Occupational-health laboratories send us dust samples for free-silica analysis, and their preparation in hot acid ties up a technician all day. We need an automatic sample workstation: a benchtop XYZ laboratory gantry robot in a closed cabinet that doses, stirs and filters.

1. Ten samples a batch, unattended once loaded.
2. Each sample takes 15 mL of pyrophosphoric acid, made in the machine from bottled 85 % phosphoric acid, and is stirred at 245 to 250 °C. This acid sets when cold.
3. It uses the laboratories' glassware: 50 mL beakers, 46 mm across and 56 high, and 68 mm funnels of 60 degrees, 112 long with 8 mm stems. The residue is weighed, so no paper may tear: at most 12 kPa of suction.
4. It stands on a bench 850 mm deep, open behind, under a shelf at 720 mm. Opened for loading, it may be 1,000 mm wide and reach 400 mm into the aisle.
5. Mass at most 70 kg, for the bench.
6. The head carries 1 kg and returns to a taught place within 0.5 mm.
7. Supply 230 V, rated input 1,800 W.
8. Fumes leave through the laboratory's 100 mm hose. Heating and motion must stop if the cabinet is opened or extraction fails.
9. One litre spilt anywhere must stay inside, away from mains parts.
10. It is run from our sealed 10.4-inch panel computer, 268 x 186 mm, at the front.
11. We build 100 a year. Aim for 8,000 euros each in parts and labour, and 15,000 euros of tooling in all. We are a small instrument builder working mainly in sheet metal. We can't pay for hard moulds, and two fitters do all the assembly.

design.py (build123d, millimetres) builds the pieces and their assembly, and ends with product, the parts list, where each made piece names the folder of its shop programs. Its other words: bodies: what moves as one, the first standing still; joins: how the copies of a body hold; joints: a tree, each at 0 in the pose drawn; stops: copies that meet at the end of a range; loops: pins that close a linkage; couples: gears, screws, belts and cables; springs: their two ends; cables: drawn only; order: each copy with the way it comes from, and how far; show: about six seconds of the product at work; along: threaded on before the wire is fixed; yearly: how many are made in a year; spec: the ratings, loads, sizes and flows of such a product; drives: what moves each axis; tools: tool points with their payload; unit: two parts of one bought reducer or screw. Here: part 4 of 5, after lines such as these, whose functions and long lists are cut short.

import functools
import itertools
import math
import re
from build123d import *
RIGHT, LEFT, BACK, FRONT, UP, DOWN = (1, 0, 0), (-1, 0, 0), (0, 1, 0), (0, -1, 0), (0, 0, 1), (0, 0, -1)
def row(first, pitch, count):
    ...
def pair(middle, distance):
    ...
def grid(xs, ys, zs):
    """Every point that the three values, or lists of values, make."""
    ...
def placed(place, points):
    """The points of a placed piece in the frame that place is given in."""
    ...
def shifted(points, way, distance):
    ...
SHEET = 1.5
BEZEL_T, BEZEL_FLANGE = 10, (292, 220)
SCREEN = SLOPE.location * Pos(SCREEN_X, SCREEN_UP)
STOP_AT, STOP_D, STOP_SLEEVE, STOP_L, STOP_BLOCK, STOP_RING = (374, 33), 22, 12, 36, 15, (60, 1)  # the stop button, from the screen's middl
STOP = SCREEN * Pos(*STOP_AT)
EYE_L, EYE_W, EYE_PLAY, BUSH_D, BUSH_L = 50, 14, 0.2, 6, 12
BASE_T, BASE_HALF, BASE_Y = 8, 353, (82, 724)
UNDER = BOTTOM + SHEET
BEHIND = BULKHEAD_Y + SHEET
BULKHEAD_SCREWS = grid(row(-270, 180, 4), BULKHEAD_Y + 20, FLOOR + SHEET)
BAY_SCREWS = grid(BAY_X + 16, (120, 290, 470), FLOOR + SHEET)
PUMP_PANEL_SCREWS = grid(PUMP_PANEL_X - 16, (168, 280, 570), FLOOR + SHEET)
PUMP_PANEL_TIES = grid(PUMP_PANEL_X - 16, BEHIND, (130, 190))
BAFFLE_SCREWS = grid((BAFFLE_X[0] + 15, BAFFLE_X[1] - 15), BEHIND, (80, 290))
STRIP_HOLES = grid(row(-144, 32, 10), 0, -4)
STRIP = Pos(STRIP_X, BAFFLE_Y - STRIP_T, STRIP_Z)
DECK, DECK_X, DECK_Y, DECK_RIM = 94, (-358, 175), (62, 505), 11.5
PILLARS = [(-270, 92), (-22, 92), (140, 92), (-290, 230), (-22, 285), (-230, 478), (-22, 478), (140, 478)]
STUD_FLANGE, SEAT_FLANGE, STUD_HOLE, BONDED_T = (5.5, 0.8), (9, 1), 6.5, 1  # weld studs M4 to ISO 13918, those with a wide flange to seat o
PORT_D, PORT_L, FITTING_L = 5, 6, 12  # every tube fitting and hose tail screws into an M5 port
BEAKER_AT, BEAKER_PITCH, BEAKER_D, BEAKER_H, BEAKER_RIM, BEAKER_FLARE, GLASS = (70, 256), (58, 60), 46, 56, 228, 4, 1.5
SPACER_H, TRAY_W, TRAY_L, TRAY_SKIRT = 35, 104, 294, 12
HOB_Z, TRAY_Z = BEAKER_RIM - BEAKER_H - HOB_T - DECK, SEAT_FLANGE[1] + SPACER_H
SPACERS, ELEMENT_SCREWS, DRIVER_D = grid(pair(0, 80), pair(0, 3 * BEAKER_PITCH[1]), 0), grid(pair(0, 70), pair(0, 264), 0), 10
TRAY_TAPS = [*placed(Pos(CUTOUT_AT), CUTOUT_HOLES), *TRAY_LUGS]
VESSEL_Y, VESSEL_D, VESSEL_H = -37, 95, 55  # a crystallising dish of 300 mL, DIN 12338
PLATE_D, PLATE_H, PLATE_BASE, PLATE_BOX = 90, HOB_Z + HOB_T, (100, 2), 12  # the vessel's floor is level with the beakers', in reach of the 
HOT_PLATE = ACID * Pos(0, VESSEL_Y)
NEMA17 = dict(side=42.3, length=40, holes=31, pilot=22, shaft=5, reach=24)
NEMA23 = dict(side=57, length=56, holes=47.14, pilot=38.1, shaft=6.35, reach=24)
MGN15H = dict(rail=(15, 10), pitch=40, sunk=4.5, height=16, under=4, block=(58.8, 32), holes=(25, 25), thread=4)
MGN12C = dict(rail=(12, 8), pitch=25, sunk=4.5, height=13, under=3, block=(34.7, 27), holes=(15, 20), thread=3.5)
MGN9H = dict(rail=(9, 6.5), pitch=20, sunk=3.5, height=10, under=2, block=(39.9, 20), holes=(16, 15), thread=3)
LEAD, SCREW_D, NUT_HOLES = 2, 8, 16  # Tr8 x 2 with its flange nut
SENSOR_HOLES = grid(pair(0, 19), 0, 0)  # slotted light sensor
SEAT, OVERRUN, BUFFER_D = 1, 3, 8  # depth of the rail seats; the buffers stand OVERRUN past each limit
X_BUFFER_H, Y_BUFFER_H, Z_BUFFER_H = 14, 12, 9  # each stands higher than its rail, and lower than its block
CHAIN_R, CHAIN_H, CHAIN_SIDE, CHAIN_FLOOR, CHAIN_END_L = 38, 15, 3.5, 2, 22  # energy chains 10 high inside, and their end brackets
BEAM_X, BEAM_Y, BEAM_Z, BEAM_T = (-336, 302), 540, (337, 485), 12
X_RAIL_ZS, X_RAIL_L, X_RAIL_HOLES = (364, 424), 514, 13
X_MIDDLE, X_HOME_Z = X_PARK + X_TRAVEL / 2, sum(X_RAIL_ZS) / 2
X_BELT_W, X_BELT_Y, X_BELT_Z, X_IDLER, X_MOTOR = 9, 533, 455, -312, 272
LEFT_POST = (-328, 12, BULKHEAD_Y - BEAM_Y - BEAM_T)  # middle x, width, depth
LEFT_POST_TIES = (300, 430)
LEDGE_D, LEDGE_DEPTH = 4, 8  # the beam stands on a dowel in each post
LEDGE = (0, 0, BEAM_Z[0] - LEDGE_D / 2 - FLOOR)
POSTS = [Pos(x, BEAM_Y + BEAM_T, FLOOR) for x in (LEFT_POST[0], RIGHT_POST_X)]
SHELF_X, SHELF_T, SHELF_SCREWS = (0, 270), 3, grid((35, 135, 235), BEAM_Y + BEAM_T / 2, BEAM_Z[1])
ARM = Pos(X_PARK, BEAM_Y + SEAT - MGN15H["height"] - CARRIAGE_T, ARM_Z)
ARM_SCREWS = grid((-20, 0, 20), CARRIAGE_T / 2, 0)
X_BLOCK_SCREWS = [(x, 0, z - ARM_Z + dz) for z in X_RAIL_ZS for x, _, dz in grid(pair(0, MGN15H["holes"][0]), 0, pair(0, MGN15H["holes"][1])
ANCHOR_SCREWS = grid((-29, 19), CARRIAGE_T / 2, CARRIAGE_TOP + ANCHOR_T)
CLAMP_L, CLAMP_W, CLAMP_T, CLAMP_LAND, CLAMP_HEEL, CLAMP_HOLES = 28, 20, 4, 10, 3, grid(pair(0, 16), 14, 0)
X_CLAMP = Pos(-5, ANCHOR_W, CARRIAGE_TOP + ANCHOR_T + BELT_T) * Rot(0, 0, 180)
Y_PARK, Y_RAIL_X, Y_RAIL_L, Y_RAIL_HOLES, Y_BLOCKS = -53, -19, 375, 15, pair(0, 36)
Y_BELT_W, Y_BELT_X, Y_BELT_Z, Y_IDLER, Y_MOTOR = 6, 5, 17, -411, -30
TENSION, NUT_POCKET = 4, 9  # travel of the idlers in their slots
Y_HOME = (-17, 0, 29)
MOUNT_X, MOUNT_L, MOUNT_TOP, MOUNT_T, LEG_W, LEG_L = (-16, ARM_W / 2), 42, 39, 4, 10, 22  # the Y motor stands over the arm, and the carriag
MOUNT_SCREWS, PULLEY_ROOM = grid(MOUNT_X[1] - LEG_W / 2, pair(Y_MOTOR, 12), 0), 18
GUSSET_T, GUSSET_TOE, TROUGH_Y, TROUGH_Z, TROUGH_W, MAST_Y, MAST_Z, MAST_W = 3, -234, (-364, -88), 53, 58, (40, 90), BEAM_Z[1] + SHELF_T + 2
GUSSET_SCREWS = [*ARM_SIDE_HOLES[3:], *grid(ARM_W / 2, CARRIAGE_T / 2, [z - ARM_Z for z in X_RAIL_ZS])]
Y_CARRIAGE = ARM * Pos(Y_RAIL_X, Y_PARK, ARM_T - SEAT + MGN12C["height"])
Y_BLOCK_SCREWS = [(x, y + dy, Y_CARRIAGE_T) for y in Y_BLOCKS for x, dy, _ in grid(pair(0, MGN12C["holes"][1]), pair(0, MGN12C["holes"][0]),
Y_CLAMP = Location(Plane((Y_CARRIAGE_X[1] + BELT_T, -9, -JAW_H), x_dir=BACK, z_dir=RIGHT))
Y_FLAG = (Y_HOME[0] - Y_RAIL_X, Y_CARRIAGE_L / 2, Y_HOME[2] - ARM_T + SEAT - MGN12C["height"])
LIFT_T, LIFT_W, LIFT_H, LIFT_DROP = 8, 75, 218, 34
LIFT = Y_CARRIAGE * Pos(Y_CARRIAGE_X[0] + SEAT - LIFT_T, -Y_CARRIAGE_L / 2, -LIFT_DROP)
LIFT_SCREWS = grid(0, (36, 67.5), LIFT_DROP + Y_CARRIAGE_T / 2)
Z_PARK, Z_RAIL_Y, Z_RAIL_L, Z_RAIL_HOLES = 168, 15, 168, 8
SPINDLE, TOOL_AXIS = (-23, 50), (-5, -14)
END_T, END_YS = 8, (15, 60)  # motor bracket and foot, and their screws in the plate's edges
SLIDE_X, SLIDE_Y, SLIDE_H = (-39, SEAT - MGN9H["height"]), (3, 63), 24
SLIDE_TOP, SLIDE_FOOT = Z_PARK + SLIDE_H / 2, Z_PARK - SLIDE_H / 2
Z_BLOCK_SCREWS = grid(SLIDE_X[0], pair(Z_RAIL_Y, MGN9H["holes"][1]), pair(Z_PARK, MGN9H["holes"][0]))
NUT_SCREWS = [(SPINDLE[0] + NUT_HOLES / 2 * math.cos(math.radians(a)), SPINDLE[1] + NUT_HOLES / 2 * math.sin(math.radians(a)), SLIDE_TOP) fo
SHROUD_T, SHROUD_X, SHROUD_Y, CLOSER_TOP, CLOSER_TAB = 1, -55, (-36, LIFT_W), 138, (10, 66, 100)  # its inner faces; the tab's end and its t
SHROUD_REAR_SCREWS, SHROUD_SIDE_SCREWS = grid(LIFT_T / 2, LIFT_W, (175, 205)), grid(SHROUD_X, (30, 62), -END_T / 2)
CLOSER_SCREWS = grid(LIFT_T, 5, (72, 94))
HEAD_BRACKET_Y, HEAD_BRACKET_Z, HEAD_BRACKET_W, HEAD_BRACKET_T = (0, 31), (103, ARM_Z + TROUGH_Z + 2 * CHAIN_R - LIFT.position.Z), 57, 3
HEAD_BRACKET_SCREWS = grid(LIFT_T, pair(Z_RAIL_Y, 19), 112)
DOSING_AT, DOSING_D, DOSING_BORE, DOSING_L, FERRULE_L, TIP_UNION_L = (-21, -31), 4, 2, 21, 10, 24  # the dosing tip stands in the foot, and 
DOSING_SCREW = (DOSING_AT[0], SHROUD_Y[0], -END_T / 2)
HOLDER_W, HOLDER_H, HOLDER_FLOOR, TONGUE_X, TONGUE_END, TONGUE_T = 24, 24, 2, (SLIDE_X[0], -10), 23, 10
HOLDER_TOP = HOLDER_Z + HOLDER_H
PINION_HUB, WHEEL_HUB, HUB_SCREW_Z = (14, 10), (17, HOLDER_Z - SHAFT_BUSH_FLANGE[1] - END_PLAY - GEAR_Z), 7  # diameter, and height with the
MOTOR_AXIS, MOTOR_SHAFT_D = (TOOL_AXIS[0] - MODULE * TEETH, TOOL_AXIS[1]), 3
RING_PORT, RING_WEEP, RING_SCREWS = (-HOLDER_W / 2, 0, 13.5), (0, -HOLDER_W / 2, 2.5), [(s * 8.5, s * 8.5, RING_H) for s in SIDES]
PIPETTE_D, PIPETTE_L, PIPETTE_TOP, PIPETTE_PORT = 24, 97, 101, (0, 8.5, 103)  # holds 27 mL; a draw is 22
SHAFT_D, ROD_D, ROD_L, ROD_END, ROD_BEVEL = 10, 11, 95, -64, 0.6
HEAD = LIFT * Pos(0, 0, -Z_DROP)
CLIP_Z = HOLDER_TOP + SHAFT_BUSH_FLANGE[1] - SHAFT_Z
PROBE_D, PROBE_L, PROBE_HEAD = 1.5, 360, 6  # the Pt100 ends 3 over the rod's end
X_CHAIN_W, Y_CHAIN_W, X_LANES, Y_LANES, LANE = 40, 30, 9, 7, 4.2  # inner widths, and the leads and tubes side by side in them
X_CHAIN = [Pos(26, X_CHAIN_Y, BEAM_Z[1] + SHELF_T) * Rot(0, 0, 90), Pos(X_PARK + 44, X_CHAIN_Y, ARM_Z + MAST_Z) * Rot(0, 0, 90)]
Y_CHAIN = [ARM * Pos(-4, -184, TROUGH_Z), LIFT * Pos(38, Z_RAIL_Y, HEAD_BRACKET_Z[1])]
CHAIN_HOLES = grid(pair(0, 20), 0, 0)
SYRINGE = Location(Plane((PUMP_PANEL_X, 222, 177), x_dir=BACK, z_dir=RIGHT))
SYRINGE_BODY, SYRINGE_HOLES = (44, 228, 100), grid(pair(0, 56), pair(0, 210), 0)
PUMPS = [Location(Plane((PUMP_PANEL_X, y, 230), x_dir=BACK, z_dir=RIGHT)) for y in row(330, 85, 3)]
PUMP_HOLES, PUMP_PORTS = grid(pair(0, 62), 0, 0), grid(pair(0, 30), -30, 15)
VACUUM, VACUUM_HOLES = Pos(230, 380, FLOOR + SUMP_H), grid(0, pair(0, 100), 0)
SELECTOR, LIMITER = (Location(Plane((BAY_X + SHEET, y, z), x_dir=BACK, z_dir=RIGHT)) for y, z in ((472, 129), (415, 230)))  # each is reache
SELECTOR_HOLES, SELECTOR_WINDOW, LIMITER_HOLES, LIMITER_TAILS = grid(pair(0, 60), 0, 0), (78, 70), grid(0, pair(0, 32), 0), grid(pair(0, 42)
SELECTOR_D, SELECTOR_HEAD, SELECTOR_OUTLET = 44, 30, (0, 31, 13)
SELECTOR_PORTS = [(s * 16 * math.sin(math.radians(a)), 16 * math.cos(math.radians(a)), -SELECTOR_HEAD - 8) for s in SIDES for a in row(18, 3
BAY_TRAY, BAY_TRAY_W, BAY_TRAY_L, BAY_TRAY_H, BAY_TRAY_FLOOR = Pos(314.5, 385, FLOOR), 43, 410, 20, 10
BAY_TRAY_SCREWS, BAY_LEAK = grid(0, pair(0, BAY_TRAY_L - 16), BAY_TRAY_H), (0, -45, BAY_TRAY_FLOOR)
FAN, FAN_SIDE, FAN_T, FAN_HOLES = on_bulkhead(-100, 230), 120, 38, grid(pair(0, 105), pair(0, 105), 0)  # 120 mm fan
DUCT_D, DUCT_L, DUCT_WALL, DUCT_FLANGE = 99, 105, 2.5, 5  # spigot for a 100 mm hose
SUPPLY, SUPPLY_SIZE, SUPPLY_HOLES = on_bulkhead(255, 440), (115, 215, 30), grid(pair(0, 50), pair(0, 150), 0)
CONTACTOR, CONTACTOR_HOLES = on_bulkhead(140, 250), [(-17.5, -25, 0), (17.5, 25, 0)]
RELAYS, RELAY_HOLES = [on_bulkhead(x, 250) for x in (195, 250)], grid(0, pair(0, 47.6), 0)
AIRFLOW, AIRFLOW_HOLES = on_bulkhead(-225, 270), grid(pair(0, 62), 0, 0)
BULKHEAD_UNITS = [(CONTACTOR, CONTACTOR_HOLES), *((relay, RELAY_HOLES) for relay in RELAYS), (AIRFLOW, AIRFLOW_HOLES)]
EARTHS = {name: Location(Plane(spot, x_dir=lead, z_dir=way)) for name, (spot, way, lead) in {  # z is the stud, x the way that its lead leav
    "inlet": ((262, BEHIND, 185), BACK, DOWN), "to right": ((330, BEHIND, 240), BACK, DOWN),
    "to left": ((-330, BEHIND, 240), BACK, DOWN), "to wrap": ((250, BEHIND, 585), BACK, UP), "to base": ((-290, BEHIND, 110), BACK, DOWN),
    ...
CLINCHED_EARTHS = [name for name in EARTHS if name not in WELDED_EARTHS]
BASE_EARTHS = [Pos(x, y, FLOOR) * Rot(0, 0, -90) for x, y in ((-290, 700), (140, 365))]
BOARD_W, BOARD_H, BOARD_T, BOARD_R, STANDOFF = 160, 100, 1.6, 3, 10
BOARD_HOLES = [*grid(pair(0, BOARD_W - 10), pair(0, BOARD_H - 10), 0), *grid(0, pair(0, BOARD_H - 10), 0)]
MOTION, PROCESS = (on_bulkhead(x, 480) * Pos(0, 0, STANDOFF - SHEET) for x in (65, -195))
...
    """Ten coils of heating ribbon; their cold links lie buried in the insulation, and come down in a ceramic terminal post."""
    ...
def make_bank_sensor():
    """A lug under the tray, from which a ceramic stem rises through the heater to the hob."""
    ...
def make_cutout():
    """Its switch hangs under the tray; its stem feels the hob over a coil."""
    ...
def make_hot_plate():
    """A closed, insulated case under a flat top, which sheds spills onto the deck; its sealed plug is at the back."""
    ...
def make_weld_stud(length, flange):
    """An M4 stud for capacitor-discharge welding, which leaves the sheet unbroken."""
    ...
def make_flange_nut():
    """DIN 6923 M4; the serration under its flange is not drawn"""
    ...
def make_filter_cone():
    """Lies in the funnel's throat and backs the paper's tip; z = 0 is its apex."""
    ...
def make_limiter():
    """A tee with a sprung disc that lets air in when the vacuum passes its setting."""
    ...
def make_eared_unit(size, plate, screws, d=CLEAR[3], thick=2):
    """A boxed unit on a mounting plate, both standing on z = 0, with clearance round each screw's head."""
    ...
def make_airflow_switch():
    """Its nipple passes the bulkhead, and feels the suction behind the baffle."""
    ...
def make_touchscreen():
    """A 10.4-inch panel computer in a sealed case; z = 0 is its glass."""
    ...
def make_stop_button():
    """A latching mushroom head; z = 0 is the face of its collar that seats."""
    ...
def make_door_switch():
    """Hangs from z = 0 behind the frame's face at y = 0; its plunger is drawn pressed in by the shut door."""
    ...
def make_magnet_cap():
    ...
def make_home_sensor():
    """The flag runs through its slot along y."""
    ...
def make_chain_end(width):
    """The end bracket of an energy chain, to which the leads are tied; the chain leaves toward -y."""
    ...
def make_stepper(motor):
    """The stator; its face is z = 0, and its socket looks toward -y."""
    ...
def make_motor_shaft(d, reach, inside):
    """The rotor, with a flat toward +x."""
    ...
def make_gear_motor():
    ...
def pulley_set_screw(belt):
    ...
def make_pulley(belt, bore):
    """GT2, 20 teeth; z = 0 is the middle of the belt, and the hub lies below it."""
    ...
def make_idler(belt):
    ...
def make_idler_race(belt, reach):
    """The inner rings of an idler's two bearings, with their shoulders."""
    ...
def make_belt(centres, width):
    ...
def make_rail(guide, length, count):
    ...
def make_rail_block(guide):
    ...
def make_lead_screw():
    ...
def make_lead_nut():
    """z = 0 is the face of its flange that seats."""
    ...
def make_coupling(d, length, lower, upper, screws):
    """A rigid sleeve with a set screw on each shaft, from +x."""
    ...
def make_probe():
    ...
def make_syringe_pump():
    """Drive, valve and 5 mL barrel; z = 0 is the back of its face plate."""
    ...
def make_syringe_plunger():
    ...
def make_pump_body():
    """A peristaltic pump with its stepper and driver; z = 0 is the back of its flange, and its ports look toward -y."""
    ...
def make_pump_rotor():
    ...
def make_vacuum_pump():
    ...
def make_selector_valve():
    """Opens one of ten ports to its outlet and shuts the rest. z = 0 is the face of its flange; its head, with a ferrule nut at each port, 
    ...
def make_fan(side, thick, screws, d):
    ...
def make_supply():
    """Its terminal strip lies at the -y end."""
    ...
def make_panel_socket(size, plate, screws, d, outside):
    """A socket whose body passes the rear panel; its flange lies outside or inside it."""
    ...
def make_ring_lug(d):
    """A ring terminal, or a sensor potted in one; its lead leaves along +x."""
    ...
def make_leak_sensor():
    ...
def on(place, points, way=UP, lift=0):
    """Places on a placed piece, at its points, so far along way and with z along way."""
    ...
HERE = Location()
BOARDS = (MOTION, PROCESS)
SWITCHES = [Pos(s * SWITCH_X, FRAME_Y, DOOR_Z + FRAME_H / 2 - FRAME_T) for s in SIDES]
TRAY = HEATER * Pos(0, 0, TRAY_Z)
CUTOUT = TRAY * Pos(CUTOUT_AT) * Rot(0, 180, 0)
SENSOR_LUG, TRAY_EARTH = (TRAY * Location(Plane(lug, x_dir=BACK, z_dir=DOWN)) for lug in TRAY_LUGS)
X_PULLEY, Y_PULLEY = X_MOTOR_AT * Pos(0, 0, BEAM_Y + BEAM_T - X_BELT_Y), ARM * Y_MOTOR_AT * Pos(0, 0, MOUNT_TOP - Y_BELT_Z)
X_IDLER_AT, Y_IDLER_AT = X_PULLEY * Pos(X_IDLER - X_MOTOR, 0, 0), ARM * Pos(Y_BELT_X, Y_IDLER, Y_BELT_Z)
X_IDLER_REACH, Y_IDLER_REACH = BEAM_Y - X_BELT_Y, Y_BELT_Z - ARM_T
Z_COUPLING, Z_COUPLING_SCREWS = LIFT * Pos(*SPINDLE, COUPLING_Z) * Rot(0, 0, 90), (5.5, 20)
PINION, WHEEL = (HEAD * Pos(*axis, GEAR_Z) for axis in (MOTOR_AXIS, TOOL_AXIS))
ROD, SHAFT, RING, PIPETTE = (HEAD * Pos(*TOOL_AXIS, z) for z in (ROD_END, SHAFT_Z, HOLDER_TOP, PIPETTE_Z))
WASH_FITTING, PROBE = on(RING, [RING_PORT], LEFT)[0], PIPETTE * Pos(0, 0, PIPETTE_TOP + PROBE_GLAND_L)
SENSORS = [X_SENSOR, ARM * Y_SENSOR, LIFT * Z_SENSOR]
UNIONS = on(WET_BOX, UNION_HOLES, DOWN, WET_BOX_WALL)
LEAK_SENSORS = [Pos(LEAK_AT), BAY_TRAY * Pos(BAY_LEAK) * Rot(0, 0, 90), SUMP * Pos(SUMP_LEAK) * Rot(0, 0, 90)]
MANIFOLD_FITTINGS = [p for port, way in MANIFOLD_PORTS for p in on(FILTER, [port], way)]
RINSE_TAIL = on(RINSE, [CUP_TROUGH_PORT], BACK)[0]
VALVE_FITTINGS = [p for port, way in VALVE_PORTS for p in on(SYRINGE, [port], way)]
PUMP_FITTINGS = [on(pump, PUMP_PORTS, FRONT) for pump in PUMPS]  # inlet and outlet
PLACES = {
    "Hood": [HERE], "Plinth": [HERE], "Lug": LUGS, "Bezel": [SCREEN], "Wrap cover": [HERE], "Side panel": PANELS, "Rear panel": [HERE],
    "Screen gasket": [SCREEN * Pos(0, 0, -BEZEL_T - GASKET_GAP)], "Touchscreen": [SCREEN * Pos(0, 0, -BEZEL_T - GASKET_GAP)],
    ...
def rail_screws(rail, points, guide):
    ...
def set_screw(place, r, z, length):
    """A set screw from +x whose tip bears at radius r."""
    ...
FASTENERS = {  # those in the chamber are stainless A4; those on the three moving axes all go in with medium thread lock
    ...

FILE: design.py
    "Bulkhead screw": ("ISO7380 M4x8", facing(BULKHEAD_SCREWS, UP)),
    "Bay wall screw": ("ISO7380 M4x8", facing(BAY_SCREWS, UP)),
    "Pump panel screw": ("ISO7380 M4x8", facing(PUMP_PANEL_SCREWS, UP)),
    "Pump panel tie, thread lock": ("ISO7380 M3x6", facing(PUMP_PANEL_TIES, BACK)),
    "Baffle screw": ("ISO7380 M3x6", facing(BAFFLE_SCREWS, BACK)),
    "Strip screw": ("ISO7380 M3x8", on(STRIP, STRIP_HOLES, FRONT)),
    "Pillar screw": ("ISO10642 M5x16", facing([(x, y, UNDER) for x, y in PILLARS], DOWN)),
    "Post screw": ("ISO10642 M5x16", facing(shifted(post_feet(), DOWN, BASE_T), DOWN)),
    "Post tie": ("ISO7380 M4x8", facing(grid(LEFT_POST[0], BEHIND, LEFT_POST_TIES), BACK)),
    "Beam dowel": ("ISO2338 4x16", [p for post in POSTS for p in on(post, [LEDGE], FRONT, -LEDGE_DEPTH)]),
    "Deck screw": ("ISO7380 M5x12", facing([(x, y, DECK + BONDED_T) for x, y in PILLARS], UP)),
    "Tray screw": ("ISO7380 M4x8", on(TRAY, SPACERS, UP, SHEET)),
    "Element screw": ("ISO7380 M4x8", on(TRAY, ELEMENT_SCREWS, DOWN)),
    "Tray sensor screw": ("ISO7380 M3x6", on(TRAY, TRAY_TAPS[:3], DOWN, 1) + on(TRAY, TRAY_TAPS[3:], DOWN, 1 + WAVE_T)),
    "Earth spring washer": ("DIN137 M3", on(TRAY, TRAY_TAPS[3:], DOWN, 1)),
    "Leak sensor screw": ("ISO7380 M4x6", [sensor * Pos(0, 0, 1) for sensor in LEAK_SENSORS[1:]]),
    "Beam screw": ("ISO4762 M5x16", on(HERE, BEAM_SCREWS, FRONT, -5.5)),
    "Shelf screw": ("ISO7380 M4x8", on(HERE, SHELF_SCREWS, UP, SHELF_T)),
    "X rail screw": ("ISO4762 M3x12", [p for rail in X_RAILS for p in rail_screws(rail, X_RAIL_SCREWS, MGN15H)]),
    "X motor screw": ("ISO4762 M4x12", on(X_MOTOR_AT, motor_holes(NEMA23), DOWN, 5)),
    "X idler screw": ("ISO4762 M5x35", on(X_IDLER_AT, ORIGIN, UP, X_IDLER_REACH)),
    "Y idler screw": ("ISO4762 M5x20", on(Y_IDLER_AT, ORIGIN, UP, Y_IDLER_REACH)),
    "Idler nut": ("ISO7040 M5", [*on(X_IDLER_AT, ORIGIN, DOWN, X_IDLER_REACH + BEAM_T), ARM * Pos(Y_BELT_X, Y_IDLER, NUT_POCKET) * Rot(180, 0, 90)]),
    "Pulley set screw, thread lock": ("ISO4026 M3x5", set_screw(X_PULLEY, NEMA23["shaft"] / 2 - 0.5, pulley_set_screw(X_BELT_W), 5) + set_screw(Y_PULLEY, NEMA17["shaft"] / 2 - 0.5, pulley_set_screw(Y_BELT_W), 5)),
    "X block screw": ("ISO4762 M3x10", on(ARM, X_BLOCK_SCREWS, FRONT, -3.5)),
    "Arm screw": ("ISO4762 M4x20", on(ARM, ARM_SCREWS, DOWN)),
    "Anchor screw": ("ISO4762 M4x12", on(ARM, ANCHOR_SCREWS)),
    "Clamp screw": ("ISO4762 M3x10", on(ARM * X_CLAMP, CLAMP_HOLES, UP, CLAMP_T) + on(Y_CARRIAGE * Y_CLAMP, CLAMP_HOLES, UP, CLAMP_T)),
    "Gusset screw, thread lock": ("ISO7380 M4x10", on(ARM, GUSSET_SCREWS, RIGHT, GUSSET_T)),
    "Y rail screw": ("ISO4762 M3x10", rail_screws(ARM * Y_RAIL, Y_RAIL_SCREWS, MGN12C)),
    "Y motor screw": ("ISO7380 M3x8", on(ARM * Y_MOTOR_AT, motor_holes(NEMA17), UP, MOUNT_T)),
    "Mount screw": ("ISO7380 M4x20", on(ARM, MOUNT_SCREWS, DOWN)),
    "Y block screw": ("ISO4762 M3x8", on(Y_CARRIAGE, Y_BLOCK_SCREWS, UP, -3)),
    "Lift screw": ("ISO4762 M4x16", on(LIFT, LIFT_SCREWS, LEFT)),
    "Z rail screw": ("ISO4762 M3x8", rail_screws(LIFT * Z_RAIL, Z_RAIL_SCREWS, MGN9H)),
    "Z motor screw": ("ISO4762 M3x12", on(LIFT * Z_MOTOR_AT, motor_holes(NEMA17), UP, END_T)),
    "Bracket screw": ("ISO4762 M3x16", on(LIFT, grid(LIFT_T / 2, END_YS, LIFT_H), UP, END_T)),
    "Foot screw": ("ISO4762 M3x16", on(LIFT, grid(LIFT_T / 2, END_YS, 0), DOWN, END_T)),
    "Head bracket screw": ("ISO7380 M3x8", on(LIFT, HEAD_BRACKET_SCREWS, RIGHT, HEAD_BRACKET_T)),
    "Ring screw": ("ISO4762 M3x35", on(RING, RING_SCREWS)),
    "Z coupling set screw, thread lock": ("ISO4026 M3x5", set_screw(Z_COUPLING, SCREW_D / 2, Z_COUPLING_SCREWS[0], 5) + set_screw(Z_COUPLING, NEMA17["shaft"] / 2 - 0.5, Z_COUPLING_SCREWS[1], 5)),
    "Z block screw": ("ISO4762 M3x10", on(HEAD, Z_BLOCK_SCREWS, LEFT, 7.5 - (SLIDE_X[1] - SLIDE_X[0]))),
    "Nut screw": ("ISO7380 M3x10", on(HEAD, NUT_SCREWS, UP, 3.5)),
    "Tool set screw": ("ISO4026 M3x3", on(LIFT, [DOSING_SCREW], FRONT)),
    "Shroud screw": ("ISO7380 M3x6", [p for points, way in ((CLOSER_SCREWS, RIGHT), (SHROUD_REAR_SCREWS, BACK), (SHROUD_SIDE_SCREWS, LEFT)) for p in on(LIFT, points, way, SHROUD_T)]),
    "Stirrer motor screw": ("ISO4762 M1.6x4", on(HEAD * STIRRER_AT, STIRRER_HOLES, UP, HOLDER_FLOOR)),
    "Pinion set screw": ("ISO4026 M3x6", set_screw(PINION, MOTOR_SHAFT_D / 2 - 0.5, HUB_SCREW_Z, 6)),
    "Stirrer set screw, thread lock": ("ISO4026 M3x4", set_screw(WHEEL, SHAFT_D / 2, HUB_SCREW_Z, 4)),
    "Shaft clip": ("DIN6799 8", [SHAFT * Pos(0, 0, CLIP_Z) * Rot(0, 0, 90)]),
    "Sensor screw": ("ISO4762 M3x8", [p for sensor in SENSORS for p in on(sensor, SENSOR_HOLES, UP, 3)]),
    "Flag pin": ("ISO2338 3x16", on(Y_CARRIAGE, [Y_FLAG], BACK, -8)),
    "Z flag pin": ("ISO2338 3x40", on(HEAD, [(SPINDLE[0], Z_RAIL_Y, SLIDE_TOP)], UP, -11)),

    "Chain screw": ("ISO7380 M3x6", [p for end in X_CHAIN + Y_CHAIN for p in on(end, CHAIN_HOLES, UP, CHAIN_FLOOR)]),
    "Pump screw": ("ISO7380 M3x6", on(SYRINGE, SYRINGE_HOLES, UP, 3) + [p for pump in PUMPS for p in on(pump, PUMP_HOLES, UP, 3)]),
    "Vacuum pump screw": ("ISO4762 M4x30", on(VACUUM, VACUUM_HOLES, UP, 3)),
    "Selector screw": ("ISO7380 M3x6", on(SELECTOR, SELECTOR_HOLES, UP, 2) + on(LIMITER, LIMITER_HOLES, UP, 2)),
    "Bay tray screw": ("ISO4762 M4x25", on(BAY_TRAY, BAY_TRAY_SCREWS)),
    "Wet box screw": ("ISO7380 M3x8", on(WET_BOX, WET_BOX_HOLES, UP, WET_BOX_WALL)),
    "Fan nut": ("CLINCH M4", on(FAN, FAN_HOLES, DOWN, SHEET)),
    "Fan spring washer": ("DIN137 M4", on(FAN, FAN_HOLES, UP, FAN_T + DUCT_FLANGE)),
    "Fan screw": ("ISO4762 M4x50", on(FAN, FAN_HOLES, UP, FAN_T + DUCT_FLANGE + WAVE_T)),
    "Supply screw": ("ISO7380 M4x6", on(SUPPLY, SUPPLY_HOLES, DOWN, SHEET)),
    "Relay screw": ("ISO7380 M3x6", [p for unit, screws in BULKHEAD_UNITS for p in on(unit, screws, UP, 2)]),
    "Standoff": ("STANDOFF M3x10", [p for board in BOARDS for p in on(board, BOARD_HOLES, UP, -STANDOFF)]),
    "Board screw": ("ISO7380 M3x6", [p for board in BOARDS for p in on(board, BOARD_HOLES, UP, BOARD_T)]),
    "Earth stud": ("STUD M4x12", [EARTHS[name] * Pos(0, 0, -SHEET) for name in CLINCHED_EARTHS]),
    "Earth nut": ("ISO4032 M4", [stud * Pos(0, 0, 1 + LOCK_T) for stud in EARTHS.values()]),
    "Earth screw": ("ISO7380 M4x8", [lug * Pos(0, 0, 1 + LOCK_T) for lug in BASE_EARTHS]),
    "Inlet screw": ("ISO7380 M3x8", on(INLET, INLET_HOLES, UP, 3)),
    "Socket screw": ("ISO7380 M3x6", on(DATA, DATA_HOLES) + on(COOLER, COOLER_HOLES)),
    "Union nut": ("ISO4035 M10x1", on(WET_BOX, UNION_HOLES)),
}
PLACES.update({name: places for name, (_, places) in FASTENERS.items()})


def copies(name, piece=None):
    """The piece at each of its places; a fastener is built from its catalogue name."""
    piece = piece or make_standard(FASTENERS[name][0])
    return [place * piece for place in PLACES[name]]


# ---- Cables and tubes
WIRE, SIGNAL, CORD, MAINS, TUBE, HOSE = 2.5, 3, 4, 6, 3, 6  # a single core, three sheathed cables, PTFE tube and silicone hose
TUBE_BORE, HOSE_BORE = 2, 4
PTFE, SILICONE, FKM = "white PTFE tube", "white silicone hose", "black rubber hose"
PLUG_H = BOARD_T + 7


def at(place, x=0, y=0, z=0):
    return tuple((place * Pos(x, y, z)).position)


def cable(d, colour, **runs):
    """Straight runs between corners, bent at three diameters and a little more. From one body's run to the next it hangs free."""
    through = []
    for body, corners in runs.items():
        corners = [Vector(p) for p in corners]
        ways = [(b - a).normalized() for a, b in zip(corners, corners[1:])]
        points = [(corners[0], ways[0])]
        for corner, a, b in zip(corners[1:], ways, ways[1:]):
            reach = 3.3 * d * math.tan(math.radians(a.get_angle(b) / 2))
            points += [(corner - a * reach, a), (corner + b * reach, b)] if reach > 0.2 else []
        through += [[body, [round(v, 2) for v in p], [round(v, 3) for v in way]] for p, way in (*points, (corners[-1], ways[-1]))]
    return {"d": d, "finish": colour if " " in colour else f"{colour} plastic", "through": through}


def behind(a, b, y, z=None):
    """From a terminal behind the bulkhead out to the depth y, across at the height z, and in again."""
    across = [(a[0], y, z), (b[0], y, z)] if z else []
    return [a, (a[0], y, a[2]), *across, (b[0], y, b[2]), b]


def motion(name, pin=0):
    return at(MOTION * Pos(pin, 0), *MOTION_PLUGS[name], PLUG_H)


def process(name, pin=0):
    return at(PROCESS * Pos(pin, 0), *PROCESS_PLUGS[name], PLUG_H)


def in_hole(hole, dx, dz):
    return (hole.position.X + dx, BEHIND, hole.position.Z + dz)


def supply(terminal):
    return at(SUPPLY, 45 - 15 * terminal, 8 - SUPPLY_SIZE[1] / 2, 18)


def contactor(pole, side):
    return at(CONTACTOR, 18 - 9 * pole, 12 * side, 57)


def relay(k, dx, dz):
    return at(RELAYS[k], -dx, dz, 23)


def inlet(dx, dz):
    return at(INLET, -dx, dz, -INLET_BODY[2])


LUG_END, EARTH_COLOUR = (18, 0, 2.5), "#9acd32"
REAR_EARTH_END = at(EARTHS["Rear panel"], *LUG_END)


def to_earth(start, y, z, stud):
    """From a point that is left along y to the ring terminal on an earth stud of the bulkhead; each lead has a stud of its own."""
    end = at(EARTHS[stud], *LUG_END)
    return [start, (start[0], y, start[2]), *([(start[0], y, z)] if z != start[2] else []), (end[0], y, z), (end[0], end[1] + 2, z), end]


def bond(a, b, *between):
    """An earth lead from one ring terminal to another."""
    a, b = (EARTHS.get(lug) if isinstance(lug, str) else lug for lug in (a, b))
    return cable(WIRE, EARTH_COLOUR, frame=[at(a, *LUG_END), at(a, 35, *LUG_END[1:]), *between, at(b, 35, *LUG_END[1:]), at(b, *LUG_END)])


CABINET_CABLES = [
    cable(MAINS, "black", frame=behind(inlet(-5, 16), supply(0), 662)),
    cable(WIRE, EARTH_COLOUR, frame=to_earth(inlet(7, -16), 668, inlet(7, -16)[2], "inlet")),
    cable(WIRE, EARTH_COLOUR, frame=[REAR_EARTH_END, (*REAR_EARTH_END[:2], 140), *to_earth((REAR_EARTH_END[0], 700, 140), 680, 140, "to rear")[1:]]),
    bond("to right", "Right frame", (330, 670, 205)), bond("to left", "Left frame", (-330, 670, 205)), bond("to wrap", "Wrap cover"), bond("to base", BASE_EARTHS[0], (-290, 665, 75)), bond(BASE_EARTHS[1], "Deck"),
    cable(SIGNAL, "black", frame=behind(process("Doors"), at(AIRFLOW, 10, 0, 30), 670, 400)),
    cable(MAINS, "black", frame=[inlet(-5, 0), (210, 655, 150), (140, 655, 150), at(CONTACTOR, 0, -23, 41.5)]),
    *(cable(WIRE, "brown", frame=behind(contactor(3, 1), relay(k, -12, 16), 684 + 4 * k, 290 + 4 * k)) for k in (0, 1)),
    cable(WIRE, "red", frame=behind(supply(4), contactor(1, -1), 696, 205)),
    *(cable(WIRE, "red", frame=behind(contactor(1, 1), plug("Motor supply", -2), y, z)) for plug, y, z in ((motion, 690, 552), (process, 696, 558))),
    *(cable(WIRE, "black", frame=behind(supply(3), plug("Motor supply", 2), y, z)) for plug, y, z in ((motion, 680, 564), (process, 686, 576))),
    cable(CORD, "red", frame=behind(supply(5), process("Supply"), 672, 570)),
    cable(SIGNAL, "red", frame=behind(supply(6), motion("Logic supply"), 656, 410)),
    cable(SIGNAL, "grey", frame=behind(process("Link"), motion("Link"), 651, 418)),
    cable(SIGNAL, "black", frame=behind(process("Contactor"), contactor(0, -1), 704, 300)),
    *(cable(SIGNAL, "black", frame=behind(process(name), relay(k, 12, 16), 676 + 4 * k, 312 + 4 * k)) for k, name in enumerate(("Bank relay", "Plate relay"))),
    cable(SIGNAL, "black", frame=[*behind(process("Exhaust fan"), at(FAN, 40), 643, 495)[:-2], at(FAN, 40, 60, 28)]),
    cable(SIGNAL, "black", frame=[*behind(process("Cooling fan"), at(COOLER, 30), 714, 590)[:3], at(COOLER, 30, 20, -16)]),
]


# Through the upper grommet: the X axis, and along the right side the stop button, the doors and the screen
def upper(start, y, z, dx, dz, *onward):
    hole = in_hole(UPPER_HOLE, dx, dz)
    return [*behind(start, hole, y, z)[:-1], (hole[0], onward[0][1], hole[2]), *onward]


def screen_lead(start, y, z, dx, dz, up):
    end, level = at(SCREEN, 118, up, -BEZEL_T - 15), UPPER_HOLE.position.Z + dz
    return cable(CORD, "grey", frame=upper(start, y, z, dx, dz, (345, 590, level), (345, 140, level), (345, *end[1:]), end))


X_SOCKET = at(X_MOTOR_AT, 0, -NEMA23["side"] / 2 - 6, 5 - NEMA23["length"])
SWITCH_ENDS = [at(switch, dx, 20, -6) for switch, dx in ((SWITCHES[0], 6), (SWITCHES[0], -6), (SWITCHES[1], 0))]
STOP_LEADS = [[at(STOP, dx, -STOP_BLOCK / 2 - out, -28) for out in (20, 0)] for dx in (4, -4)]  # from the airflow switch, and on to the doors
SIDE_CABLES = [
    cable(CORD, "black", frame=upper(motion("X motor"), 650, 470, 8, 8, (X_SOCKET[0], 596, 393), X_SOCKET)),
    cable(SIGNAL, "black", frame=upper(motion("X home"), 642, None, -8, 9, (X_LEAD_HOLE[0], 602, X_HOME_Z), (X_LEAD_HOLE[0], BEAM_Y - 2, X_HOME_Z), at(X_SENSOR, 0, 3.5, 2))),
    cable(SIGNAL, "black", frame=upper(at(AIRFLOW, -10, 0, 30), 660, 366, -3, 4, (338, 584, 389), (338, STOP_LEADS[0][0][1], 392), (*STOP_LEADS[0][0][:2], 392), *STOP_LEADS[0])),
    cable(SIGNAL, "black", frame=[*STOP_LEADS[1][::-1], (*STOP_LEADS[1][0][:2], 392), (STOP_LEADS[1][0][0], 84, 392), (SWITCH_ENDS[0][0], 84, 392), (SWITCH_ENDS[0][0], 84, SWITCH_ENDS[0][2]), SWITCH_ENDS[0]]),
    cable(SIGNAL, "black", frame=behind(*SWITCH_ENDS[1:], 64)),
    screen_lead(process("Screen"), 666, 413, 3, -2, -50),
    screen_lead(at(DATA, 0, 0, -DATA_BODY[2]), 684, 350, -3, -8, -65),
]


# Through the lower grommet: the pumps, and under the deck the heaters and their sensors, whose leads are nickel in mica and glass braid, for 450 C,
# and run in a silicone sleeve below the deck. They come off above it: at the hot plate's plug, and at push-on tabs under the heater tray
UNDER_DECK = (135, 496)  # where they turn in behind the last pillars


def lower(k):
    """The k-th strand's place in the lower grommet, and its corners on the way through the bay wall and under the deck."""
    dx, dz = 4 * (k % 3 - 1), 4 * (k // 3 - 1)
    hole, (x, y) = in_hole(LOWER_HOLE, dx, dz), UNDER_DECK
    return hole, [(*corner, hole[2]) for corner in ((hole[0], BAY_HOLE[1] - dx), (x + dx, BAY_HOLE[1] - dx), (x + dx, y - dx))]


def under_deck(k, colour, start, y, z, rise, *onward):
    """From a terminal, or from the earth stud of that name, to a deck gland, up through it to the point rise, and on to its terminal."""
    hole, corners = lower(k)
    first = to_earth(hole, y, z, start)[::-1][:-1] if start in EARTHS else behind(start, hole, y, z)[:-1]
    return cable(SIGNAL if colour in ("white", "black") else WIRE, colour, frame=[*first, *corners, (rise[0], *corners[-1][1:]), (*rise[:2], hole[2]), rise, *onward])


def heater(dx, dy):
    return at(DECK_GLANDS[0], dx, dy, TRAY_Z - 6)


def hot_plate(dx, dy, z):
    return at(DECK_GLANDS[1], dx, dy, z), at(HOT_PLATE, dx, PLATE_D / 2 + PLATE_BOX, z)


def pump_back(k, dy):
    return at(PUMPS[k], dy, 0, -58)


def pump_link(a, b):
    return cable(CORD, "grey", frame=[a, (212, *a[1:]), (212, *b[1:]), b])


def in_panel(x, dy, dz=0):
    return (x, PANEL_HOLE[1] + dy, PANEL_HOLE[2] + dz)


def to_bay(name, y, z, dx, *onward, d=CORD, dz=10):
    hole = in_hole(LOWER_HOLE, dx, dz)
    return cable(d, "grey", frame=[*behind(process(name), hole, y, z)[:-1], (hole[0], 540, hole[2]), *onward])


DECK_CABLES = [
    under_deck(5, "brown", relay(0, -12, -16), 664, 110, heater(-3, -3), at(CUTOUT, -4, 8, 8)),
    cable(WIRE, "brown", frame=[at(CUTOUT, -7.5, 4, 4), at(TRAY, -3, -8.5, -4)]),
    under_deck(2, "blue", contactor(2, 1), 708, 106, heater(3, -3), at(TRAY, 3, 8.5, -4)),
    under_deck(8, EARTH_COLOUR, "to bank", 642, 120, heater(-3, 3), at(TRAY_EARTH, *LUG_END)),
    under_deck(7, "white", process("Bank sensor"), 646, 326, heater(3, 3), at(SENSOR_LUG, *LUG_END)),
    under_deck(3, "brown", relay(1, 0, -16), 660, 104, *hot_plate(-3, 3, 29)),
    under_deck(0, "blue", contactor(2, 1), 712, 110, *hot_plate(-3, -3, 21)),
    under_deck(4, EARTH_COLOUR, "to plate", 654, 126, *hot_plate(3, 3, 29)),
    under_deck(1, "white", process("Plate sensor"), 676, 322, *hot_plate(3, -3, 21)),
    cable(WIRE, EARTH_COLOUR, frame=[at(EARTHS["Acid cover"], *LUG_END), at(EARTHS["Acid cover"], 33, *LUG_END[1:]), hot_plate(7, 0, 33)[1]]),
    under_deck(9, EARTH_COLOUR, "to cover", 648, 132, at(DECK_GLANDS[2], 0, -3, 27), at(EARTHS["Heater cover"], 35, *LUG_END[1:]), at(EARTHS["Heater cover"], *LUG_END)),
    under_deck(6, "black", process("Leak sensor"), 647, 320, at(DECK_GLANDS[2], 0, 3, 30), at(LEAK_SENSORS[0], 20, 3, 30), at(LEAK_SENSORS[0], 20, 3, 9)),
    to_bay("Leak sensor", 651, 334, 2, (270, 500, PANEL_HOLE[2] - 6.5), in_panel(276, 0, -6.5), in_panel(BAY_TRAY.position.X, 0, -6.5), at(LEAK_SENSORS[1], 40, 0, 5), at(LEAK_SENSORS[1], 25, 0, 5), d=SIGNAL),
    to_bay("Leak sensor", 655, 338, 10, at(LEAK_SENSORS[2], 34, 0, 33), at(LEAK_SENSORS[2], 18, 0, 33), at(LEAK_SENSORS[2], 18, 0, 9), d=SIGNAL, dz=2),
    to_bay("Vacuum pump", 656, 362, 8, at(VACUUM, 0, 85, 36), at(VACUUM, 0, 42, 36)),
    to_bay("Pumps", 645, 305, -8, (207, 540, 230), (207, *pump_back(2, 10)[1:]), pump_back(2, 10)),
    pump_link(pump_back(2, -10), pump_back(1, 10)), pump_link(pump_back(1, -10), pump_back(0, 10)),
    cable(CORD, "grey", frame=[pump_back(0, -10), (212, *pump_back(0, -10)[1:]), (212, SYRINGE.position.Y + SYRINGE_BODY[0] / 2, 230)]),
    cable(CORD, "grey", frame=[(232, SYRINGE.position.Y + SYRINGE_BODY[0] / 2, 190), (232, SELECTOR.position.Y, 190), (232, *at(SELECTOR, 0, NEMA17["side"] / 2)[1:])]),
]


# Through the two energy chains to the head. Lane 0 lies nearest the beam.
def lane_xs(lanes):
    return row(-LANE * (lanes - 1) / 2, LANE, lanes)


CHAIN_AXIS, ARCH_Z, DROP_Y, TURN_Y, RETURN_Z = CHAIN_H / 2, 232, -20, 38, 167
PAST_MOTOR = (-72, 92)  # y and z at which the leads pass round the Y motor
HEAD_LANE = [(LIFT.inverse() * Y_CHAIN[1]).position.X + x for x in lane_xs(Y_LANES)]
HEAD_Z = HEAD_BRACKET_Z[1] + CHAIN_AXIS


def in_chain(end, lanes, k):
    """Where lane k leaves an end bracket for the chain's first link."""
    return at(end, lane_xs(lanes)[k], -CHAIN_END_L / 2, CHAIN_AXIS)


def chain_links(ends, width, bodies):
    return [{"d": CHAIN_SIDE, "finish": "black plastic",
             "through": [[body, list(at(end, x, -CHAIN_END_L / 2, CHAIN_AXIS)), list(end.y_axis.direction * way)] for body, end, way in zip(bodies, ends, (-1, 1))]} for x in pair(0, width + CHAIN_SIDE)]


def from_board(start, y, z, k):
    """From a plug through the harness grommet into lane k of the X chain."""
    hole, end = in_hole(HARNESS_HOLE, 5 * (k // 3 - 1), 5 * (k % 3 - 1)), in_chain(X_CHAIN[0], X_LANES, k)
    return [*behind(start, hole, y, z)[:-1], (hole[0], end[1], hole[2]), (-30, *end[1:]), end]


def from_pump(corners, x, y, k):
    """Up beside the pump panel, along behind the beam, and into lane k of the X chain."""
    end, z = in_chain(X_CHAIN[0], X_LANES, k), 338 + TUBE * k
    return [*corners, (x, corners[-1][1], z), (x, y, z), (-22, y, z), (-22, *end[1:]), end]


def down_mast(k, x, *onward):
    """Out of the X chain, and down in front of the carriage at the arm's x."""
    top = MAST_Z + CHAIN_AXIS
    start = in_chain(X_CHAIN[1], X_LANES, k)
    return [start, (at(ARM, x)[0], *start[1:]), *placed(ARM, [(x, onward[0][1], top), *onward])]


def to_head(d, colour, k, first, head, tool=()):
    """Lane k of the X chain, on through the Y chain and along head; with tool, a free loop to the tool holder. A point without x lies in the lane."""
    lane = Y_LANES - k
    end = in_chain(Y_CHAIN[0], Y_LANES, lane)
    x, (y, z) = end[0] - ARM.position.X, PAST_MOTOR
    head, tool = ([(HEAD_LANE[lane], *p) if len(p) == 2 else p for p in points] for points in ([(TURN_Y, HEAD_Z), *head], tool))
    runs = {"frame": first, "x": [*down_mast(k, x, (x, DROP_Y, z), (x, y, z), (x, y, TROUGH_Z + CHAIN_AXIS)), end], "y": [in_chain(Y_CHAIN[1], Y_LANES, lane), *placed(LIFT, head)]}
    return cable(d, colour, **runs, **({"tip": placed(HEAD, tool)} if tool else {}))


def to_tool(d, colour, k, first, x, y, *onward):
    """An arch in front of the pipette, which comes down at x and y."""
    return to_head(d, colour, k, first, [(TURN_Y, RETURN_Z), (y, RETURN_Z), (y, ARCH_Z - 30)], [(x, y, ARCH_Z), (x, y, ARCH_Z - 25), *onward])


def to_pipette(d, colour, k, first, *ends):
    """A loop that stays in its lane, turns in to the first of these points from the right, and runs on through the others."""
    ends = placed(HEAD.inverse(), ends)
    _, y, z = ends[0]
    return to_head(d, colour, k, first, [(TURN_Y, z - 100)], [(y + 15, z), (y, z), *ends])


def pump_port(k, outlet, down=0):
    return at(PUMP_FITTINGS[k][outlet], z=FITTING_L + down)


def pump_outlet(k, x):
    return [pump_port(k, 1), pump_port(k, 1, 20), (x, *pump_port(k, 1, 20)[1:])]


def valve_port(k):
    return [at(VALVE_FITTINGS[k], z=FITTING_L + out) for out in (0, 15)]


WASH_PORT = placed(HEAD.inverse() * WASH_FITTING, grid(0, 0, (FITTING_L + 16, FITTING_L)))
Y_SOCKET, Z_HOME_END = at(Y_MOTOR_AT, -7.5, -NEMA17["side"] / 2 - 3, -NEMA17["length"]), (SPINDLE[0] - 3.5, Z_RAIL_Y, LIFT_H - 2)
HEAD_CABLES = [
    cable(CORD, "black", frame=from_board(motion("Y motor"), 655, 548, 0), x=down_mast(0, 19, (19, DROP_Y, 112), (*Y_SOCKET[:2], 112), Y_SOCKET)),
    to_tool(TUBE, PTFE, 1, from_pump(pump_outlet(0, 333), 333, 588, 1), WASH_PORT[0][0], -33, *WASH_PORT),
    to_head(TUBE, PTFE, 2, from_pump(valve_port(0), 322, 593, 2), [(TURN_Y, RETURN_Z), (DOSING_AT[1], RETURN_Z), (20, DOSING_AT[1], RETURN_Z), (*DOSING_AT, 110), (*DOSING_AT, TIP_UNION_L)]),
    to_pipette(SIGNAL, "white", 3, from_board(process("Probe"), 652, 464, 3), at(PROBE, PROBE_HEAD / 2, 0, PROBE_HEAD / 2)),
    to_tool(SIGNAL, "black", 4, from_board(process("Stirrer"), 648, 545, 4), -34, -29, (-34, -29, HOLDER_TOP + 16), at(STIRRER_AT, -3, 3, -24)),
    to_pipette(TUBE, PTFE, 5, from_pump(pump_outlet(1, 328), 328, 598, 5), *(at(PIPETTE * Pos(PIPETTE_PORT), z=z) for z in (11, 0))),
    to_head(SIGNAL, "black", 6, from_board(motion("Z home"), 642, 462, 6), [(TURN_Y, 237), (Z_RAIL_Y, 237), (-52, Z_RAIL_Y, 237), (-52, Z_RAIL_Y, LIFT_H - 6), Z_HOME_END]),
    to_head(CORD, "black", 7, from_board(motion("Z motor"), 661, 553, 7), [(TURN_Y, LIFT_H + END_T + 35), (SPINDLE[0] + NEMA17["side"] / 2 + 6, SPINDLE[1] - 2, LIFT_H + END_T + 35)]),
    cable(SIGNAL, "black", frame=from_board(motion("Y home"), 644, 540, 8), x=down_mast(8, -26, (-26, -4, 75), (Y_HOME[0], -2, 50), (Y_HOME[0], -2, Y_HOME[2] + 3.5))),
    *chain_links(X_CHAIN, X_CHAIN_W, ("frame", "x")), *chain_links(Y_CHAIN, Y_CHAIN_W, ("x", "y")),
]


# Liquids. Every tube ends in a ferrule; every hose is held on its tail by an ear clip, which is not drawn
# Stock: the syringe moves only 85% phosphoric acid (0.05 Pa s) and water. At its full 100 mL/min it draws 0.2 bar through the 4 mm FKM hose, and
#   pushes 7 bar, 58 N, through the dosing tip into the vessel. It then flushes itself and the line with water, over the front cup.
# Acid: the hot plate boils 215 mL of stock down to pyrophosphoric acid, and keeps that at 90 C, over its melting range. It enters no line: the head
#   carries it in the pipette, 15 mL a beaker. Even at 1 Pa s the tip passes 10 mL/min at 0.33 bar. The pipette is then rinsed from both cups in turn.
# Water: the rinse pump drives 0.15 L/min through the wash ring's closed gallery and down the stirrer, at 0.05 bar. It leaves the two jets at 1.5 m/s;
#   as the rod turns and rises they sweep the whole wall of a beaker. A twentieth of it flushes the rod's throat. In a cup it rises round the rod.
#   The pump then runs backward until the stirrer is empty, so that no water drips into hot acid.
# Sample: the transfer pump moves only air. While the rod stirs, it sips 0.3 mL up and down past the Pt100. It then draws the sample into the pipette
#   and blows it out over the funnel; rinses follow it.
# Filtrate: the selector valve puts the vacuum pump on one funnel at a time; the limiter holds it to 10 kPa, and a perforated cone backs the paper.
#   The residue on the paper is weighed, and the filtrate is waste. Every joint lies over the deck, the sump or the bay tray, each with its leak sensor.
def to_union(kind, corners, k, dx, dz):
    hole = in_hole(TUBE_HOLE, dx, dz)
    return cable(TUBE if kind == PTFE else HOSE, kind, frame=[*corners, (hole[0], 570, hole[2]), (hole[0], 635, hole[2]), at(UNIONS[k], z=35), at(UNIONS[k], z=15)])


def to_selector(fitting, port):
    """Up to its port's level inside the rack's wall, back, and across behind the heater."""
    start, side, end = at(fitting, z=FITTING_L), at(fitting, z=FITTING_L + 11), at(SELECTOR, *port)
    return cable(TUBE, PTFE, frame=[start, side, (side[0], side[1] + 20, end[2]), (side[0], *end[1:]), end])


def limiter_hose(k, start, *between):
    """From a tail that looks up to one of the limiter's."""
    end = at(LIMITER, *LIMITER_TAILS[k])
    return cable(HOSE, SILICONE, frame=[start, *between, (end[0], start[1], end[2]), end])


STOCK_TOP, WASTE_X = at(VALVE_FITTINGS[2], z=FITTING_L + 22), 331
_, WASTE_Y, WASTE_Z = HOSE_HOLES[0]
TUBES = [
    to_union(PTFE, [pump_port(0, 0), pump_port(0, 0, 104)], 3, -4, 9),
    to_union(PTFE, [*valve_port(1), (340, *valve_port(1)[1][1:]), (340, valve_port(1)[1][1], 66), (340, 270, 66), (302, 320, 66), (302, 520, 66)], 4, -10, 3),
    to_union(FKM, [valve_port(2)[0], STOCK_TOP, (356, *STOCK_TOP[1:]), (356, 510, STOCK_TOP[2]), (356, 510, 82)], 2, 6, 7),
    to_union(SILICONE, [pump_port(2, 1), pump_port(2, 1, 118)], 1, -6, -5),
    to_union(SILICONE, [at(VACUUM, 10, -24, 72), at(VACUUM, 10, -24, 94), in_panel(272, -3.5), in_panel(348, -3.5)], 0, 6, -5),
    cable(HOSE, SILICONE, frame=[at(RINSE_TAIL, z=FITTING_L), at(RINSE_TAIL, z=FITTING_L + 14), (RINSE_TAIL.position.X, WASTE_Y, WASTE_Z), (WASTE_X, WASTE_Y, WASTE_Z), (WASTE_X, 435, WASTE_Z),
                                 (*pump_port(2, 0)[:2], WASTE_Z), pump_port(2, 0)]),
    *(to_selector(fitting, port) for fitting, port in zip(MANIFOLD_FITTINGS, SELECTOR_PORTS)),
    limiter_hose(1, at(SELECTOR, *SELECTOR_OUTLET)), limiter_hose(0, at(VACUUM, -10, -24, 72), at(VACUUM, -10, -24, 135)),
]
CABLES = CABINET_CABLES + SIDE_CABLES + DECK_CABLES + HEAD_CABLES + TUBES


if __name__ == "__main__":
    assembly = Compound(children=[
        *copies("Hood", make_hood()),  # Hood
        *copies("Plinth", make_plinth()),  # Plinth
        *copies("Lug", make_lug()),  # Lug
        *copies("Bezel", make_bezel()),  # Bezel
        *copies("Screen gasket", make_screen_gasket()),  # Screen gasket
        *copies("Wrap cover", make_wrap_cover()),  # Wrap cover
        *copies("Side panel", make_side_panel()),  # Side panel
        *copies("Rear panel", make_rear_panel()),  # Rear panel
        *copies("Door", make_door()),  # Door
        *copies("Handle strip", make_handle_strip()),  # Handle strip
        *copies("Hinge block", make_hinge_block()),  # Hinge block
        *copies("Stay rail", make_stay_rail()),  # Stay rail
        *copies("Stay", make_stay()),  # Stay
        *copies("Stay eye", make_stay_eye()),  # Stay eye
        *copies("Door frame", make_door_frame()),  # Door frame
        *copies("Base plate", make_base_plate()),  # Base plate
        *copies("Right frame", make_right_frame()),  # Right frame
        *copies("Left frame", make_left_frame()),  # Left frame
        *copies("Roof bow", make_roof_bow()),  # Roof bow
        *copies("Bulkhead", make_bulkhead()),  # Bulkhead
        *copies("Baffle", make_baffle()),  # Baffle
        *copies("Baffle strip", make_baffle_strip()),  # Baffle strip
        *copies("Bay wall", make_bay_wall()),  # Bay wall
        *copies("Pump panel", make_pump_panel()),  # Pump panel
        *copies("Bay tray", make_bay_tray()),  # Bay tray
        *copies("Sump", make_sump()),  # Sump
        *copies("Wet box", make_wet_box()),  # Wet box
        *copies("Exhaust duct", make_exhaust_duct()),  # Exhaust duct
        *copies("Pillar", make_pillar()),  # Pillar
        *copies("Deck", make_deck()),  # Deck
        *copies("Deck corner", make_deck_corner()),  # Deck corner
        *copies("Funnel rack", make_funnel_rack()),  # Funnel rack
        *copies("Manifold", make_manifold()),  # Manifold
        *copies("Heater tray", make_heater_tray()),  # Heater tray
        *copies("Heater cover", make_heater_cover()),  # Heater cover
        *copies("Acid cover", make_acid_cover()),  # Acid cover
        *copies("Rinse cup", make_rinse_cup()),  # Rinse cup
        *copies("Cup trough", make_cup_trough()),  # Cup trough
        *copies("Left post", make_left_post()),  # Left post
        *copies("Right post", make_right_post()),  # Right post
        *copies("Beam", make_beam()),  # Beam
        *copies("Loop shelf", make_loop_shelf()),  # Loop shelf
        *copies("X carriage", make_x_carriage()),  # X carriage
        *copies("Belt anchor", make_belt_anchor()),  # Belt anchor
        *copies("Belt clamp", make_belt_clamp()),  # Belt clamp
        *copies("Arm", make_arm()),  # Arm
        *copies("Y motor mount", make_y_motor_mount()),  # Y motor mount
        *copies("Gusset", make_gusset()),  # Gusset
        *copies("Y carriage", make_y_carriage()),  # Y carriage
        *copies("Lift plate", make_lift_plate()),  # Lift plate
        *copies("Motor bracket", make_motor_bracket()),  # Motor bracket
        *copies("Screw foot", make_screw_foot()),  # Screw foot
        *copies("Shroud", make_shroud()),  # Shroud
        *copies("Shroud closer", make_shroud_closer()),  # Shroud closer
        *copies("Wash ring", make_wash_ring()),  # Wash ring
        *copies("Slide", make_slide()),  # Slide
        *copies("Tool holder", make_tool_holder()),  # Tool holder
        *copies("Tip", make_tip()),  # Tip
        *copies("Dosing tip", make_dosing_tip()),  # Dosing tip
        *copies("Tip spring", make_tip_spring()),  # Tip spring
        *copies("Stirrer pinion", make_stirrer_pinion()),  # Stirrer pinion
        *copies("Stirrer wheel", make_stirrer_wheel()),  # Stirrer wheel
        *copies("Stirrer shaft", make_stirrer_shaft()),  # Stirrer shaft
        *copies("Stirrer rod", make_stirrer_rod()),  # Stirrer rod
        *copies("Head bracket", make_head_bracket()),  # Head bracket

        *copies("Motion board", make_motion_board()),  # Motion board
        *copies("Process board", make_process_board()),  # Process board
        *copies("Touchscreen", make_touchscreen()),  # Touchscreen
        *copies("Stop ring", make_ring(STOP_D + 0.3, *STOP_RING)),  # Stop ring
        *copies("Stop button", make_stop_button()),  # Stop button
        *copies("Stop nut", make_ring(STOP_D, 28, 4)),  # Stop nut
        *copies("Door switch", make_door_switch()),  # Door switch
        *copies("Magnet cap", make_magnet_cap()),  # Magnet cap
        *copies("Stay bush", make_ring(4.2, BUSH_D, BUSH_L)),  # Stay bush
        *copies("Foot", make_stud_buffer(30, UNDER, 6, BASE_T)),  # Foot
        *copies("Stem sleeve", make_stem_sleeve()),  # Stem sleeve
        *copies("Manifold fitting", make_tube_fitting()),  # Manifold fitting
        *copies("Funnel", make_funnel()),  # Funnel
        *copies("Filter cone", make_filter_cone()),  # Filter cone
        *copies("Beaker", make_beaker(BEAKER_D, BEAKER_H, BEAKER_FLARE)),  # Beaker
        *copies("Ceramic spacer", make_ring(4, 12, SPACER_H)),  # Ceramic spacer
        *copies("Radiant element", make_radiant_element()),  # Radiant element
        *copies("Insulating dish", make_insulating_dish()),  # Insulating dish
        *copies("Hob", make_hob()),  # Hob
        *copies("Thermal cut-out", make_cutout()),  # Thermal cut-out
        *copies("Bank sensor", make_bank_sensor()),  # Bank sensor
        *copies("Tray earth lug", make_ring_lug(3)),  # Tray earth lug
        *copies("Hot plate", make_hot_plate()),  # Hot plate
        *copies("Acid vessel", make_beaker(VESSEL_D, VESSEL_H, 3)),  # Acid vessel
        *copies("Leak sensor", make_leak_sensor()),  # Leak sensor
        *copies("Deck gland", make_gland()),  # Deck gland
        *copies("Gland nut", make_gland_nut()),  # Gland nut
        *copies("Deck stud", make_weld_stud(*WELD_STUDS["Deck stud"])),  # Deck stud
        *copies("Manifold stud", make_weld_stud(*WELD_STUDS["Manifold stud"])),  # Manifold stud
        *copies("Seat stud", make_weld_stud(*WELD_STUDS["Seat stud"])),  # Seat stud
        *copies("Station nut", make_flange_nut()),  # Station nut
        *copies("Bonded seal", make_ring(5.2, 10, BONDED_T)),  # Bonded seal
        *copies("Tray nut", make_standard("CLINCH M3")),  # Tray nut
        *copies("Earth lock washer", make_ring(4.3, 8, LOCK_T)),  # Earth lock washer
        *copies("X rail", make_rail(MGN15H, X_RAIL_L, X_RAIL_HOLES)),  # X rail
        *copies("X block", make_rail_block(MGN15H)),  # X block
        *copies("X motor", make_stepper(NEMA23)),  # X motor
        *copies("X motor shaft", make_motor_shaft(NEMA23["shaft"], NEMA23["reach"], NEMA23["length"] - 5.7)),  # X motor shaft
        *copies("X pulley", make_pulley(X_BELT_W, NEMA23["shaft"])),  # X pulley
        *copies("X idler", make_idler(X_BELT_W)),  # X idler
        *copies("X idler race", make_idler_race(X_BELT_W, X_IDLER_REACH)),  # X idler race
        *copies("X belt", make_belt(X_MOTOR - X_IDLER, X_BELT_W)),  # X belt
        *copies("Y rail", make_rail(MGN12C, Y_RAIL_L, Y_RAIL_HOLES)),  # Y rail
        *copies("Y block", make_rail_block(MGN12C)),  # Y block
        *copies("Y pulley", make_pulley(Y_BELT_W, NEMA17["shaft"])),  # Y pulley
        *copies("Y idler", make_idler(Y_BELT_W)),  # Y idler
        *copies("Y idler race", make_idler_race(Y_BELT_W, Y_IDLER_REACH)),  # Y idler race
        *copies("Y belt", make_belt(Y_MOTOR - Y_IDLER, Y_BELT_W)),  # Y belt
        *copies("Stepper", make_stepper(NEMA17)),  # Stepper
        *copies("Stepper shaft", make_motor_shaft(NEMA17["shaft"], NEMA17["reach"], NEMA17["length"] - 5.7)),  # Stepper shaft
        *copies("Wash fitting", make_tube_fitting()),  # Wash fitting
        *copies("Tip union", make_tip_union()),  # Tip union
        *copies("Transfer pipette", make_pipette()),  # Transfer pipette
        *copies("Z rail", make_rail(MGN9H, Z_RAIL_L, Z_RAIL_HOLES)),  # Z rail
        *copies("Z block", make_rail_block(MGN9H)),  # Z block
        *copies("Lead screw", make_lead_screw()),  # Lead screw
        *copies("Lead nut", make_lead_nut()),  # Lead nut
        *copies("Z coupling", make_coupling(19, 25, SCREW_D, NEMA17["shaft"], Z_COUPLING_SCREWS)),  # Z coupling
        *copies("Bearing outer ring", make_ring(8.6, 16, 5)),  # Bearing outer ring
        *copies("Bearing inner ring", make_ring(5, 8.5, 5)),  # Bearing inner ring
        *copies("Temperature probe", make_probe()),  # Temperature probe
        *copies("Stirrer motor", make_gear_motor()),  # Stirrer motor
        *copies("Stirrer motor shaft", make_motor_shaft(MOTOR_SHAFT_D, 10, 7.2)),  # Stirrer motor shaft
        *copies("Probe gland", make_probe_gland()),  # Probe gland
        *copies("Shaft bush", make_shaft_bush()),  # Shaft bush
        *copies("Shaft seal", make_shaft_seal()),  # Shaft seal
        *copies("Guide bush", make_guide_bush()),  # Guide bush
        *copies("Shoulder screw", make_shoulder_screw()),  # Shoulder screw
        *copies("Blanking plug", make_blanking_plug()),  # Blanking plug
        *copies("X buffer", make_stud_buffer(BUFFER_D, X_BUFFER_H, 3, 6)),  # X buffer
        *copies("Y buffer", make_stud_buffer(BUFFER_D, Y_BUFFER_H, 3, 6)),  # Y buffer
        *copies("Z buffer", make_stud_buffer(BUFFER_D, Z_BUFFER_H, 3, 6)),  # Z buffer
        *copies("X energy chain end", make_chain_end(X_CHAIN_W)),  # X energy chain end
        *copies("Y energy chain end", make_chain_end(Y_CHAIN_W)),  # Y energy chain end
        *copies("Home sensor", make_home_sensor()),  # Home sensor
        *copies("Syringe pump", make_syringe_pump()),  # Syringe pump
        *copies("Syringe plunger", make_syringe_plunger()),  # Syringe plunger
        *copies("Peristaltic pump", make_pump_body()),  # Peristaltic pump
        *copies("Pump rotor", make_pump_rotor()),  # Pump rotor
        *copies("Vacuum pump", make_vacuum_pump()),  # Vacuum pump
        *copies("Selector valve", make_selector_valve()),  # Selector valve
        *copies("Vacuum limiter", make_limiter()),  # Vacuum limiter
        *copies("Pump fitting", make_tube_fitting()),  # Pump fitting
        *copies("Hose tail", make_barb(PORT_D, PORT_L)),  # Hose tail
        *copies("Air vent", make_stud_buffer(8, FITTING_L, PORT_D, PORT_L)),  # Air vent
        *copies("Airflow switch", make_airflow_switch()),  # Airflow switch
        *copies("Panel grommet", make_grommet(SMALL_GROMMET, SHEET)),  # Panel grommet
        *copies("Exhaust fan", make_fan(FAN_SIDE, FAN_T, FAN_HOLES, 4.3)),  # Exhaust fan
        *copies("Power supply", make_supply()),  # Power supply
        *copies("Contactor", make_eared_unit((45, 46, 57), (45, 58), CONTACTOR_HOLES)),  # Contactor
        *copies("Solid-state relay", make_eared_unit((45, 58, 23), (45, 58), RELAY_HOLES)),  # Solid-state relay
        *copies("Earth lug", make_ring_lug(4)),  # Earth lug
        *copies("Wall grommet", make_grommet(BIG_GROMMET, SHEET)),  # Wall grommet
        *copies("Mains inlet", make_panel_socket(INLET_BODY, (46, 54), INLET_HOLES, CLEAR[3], True)),  # Mains inlet
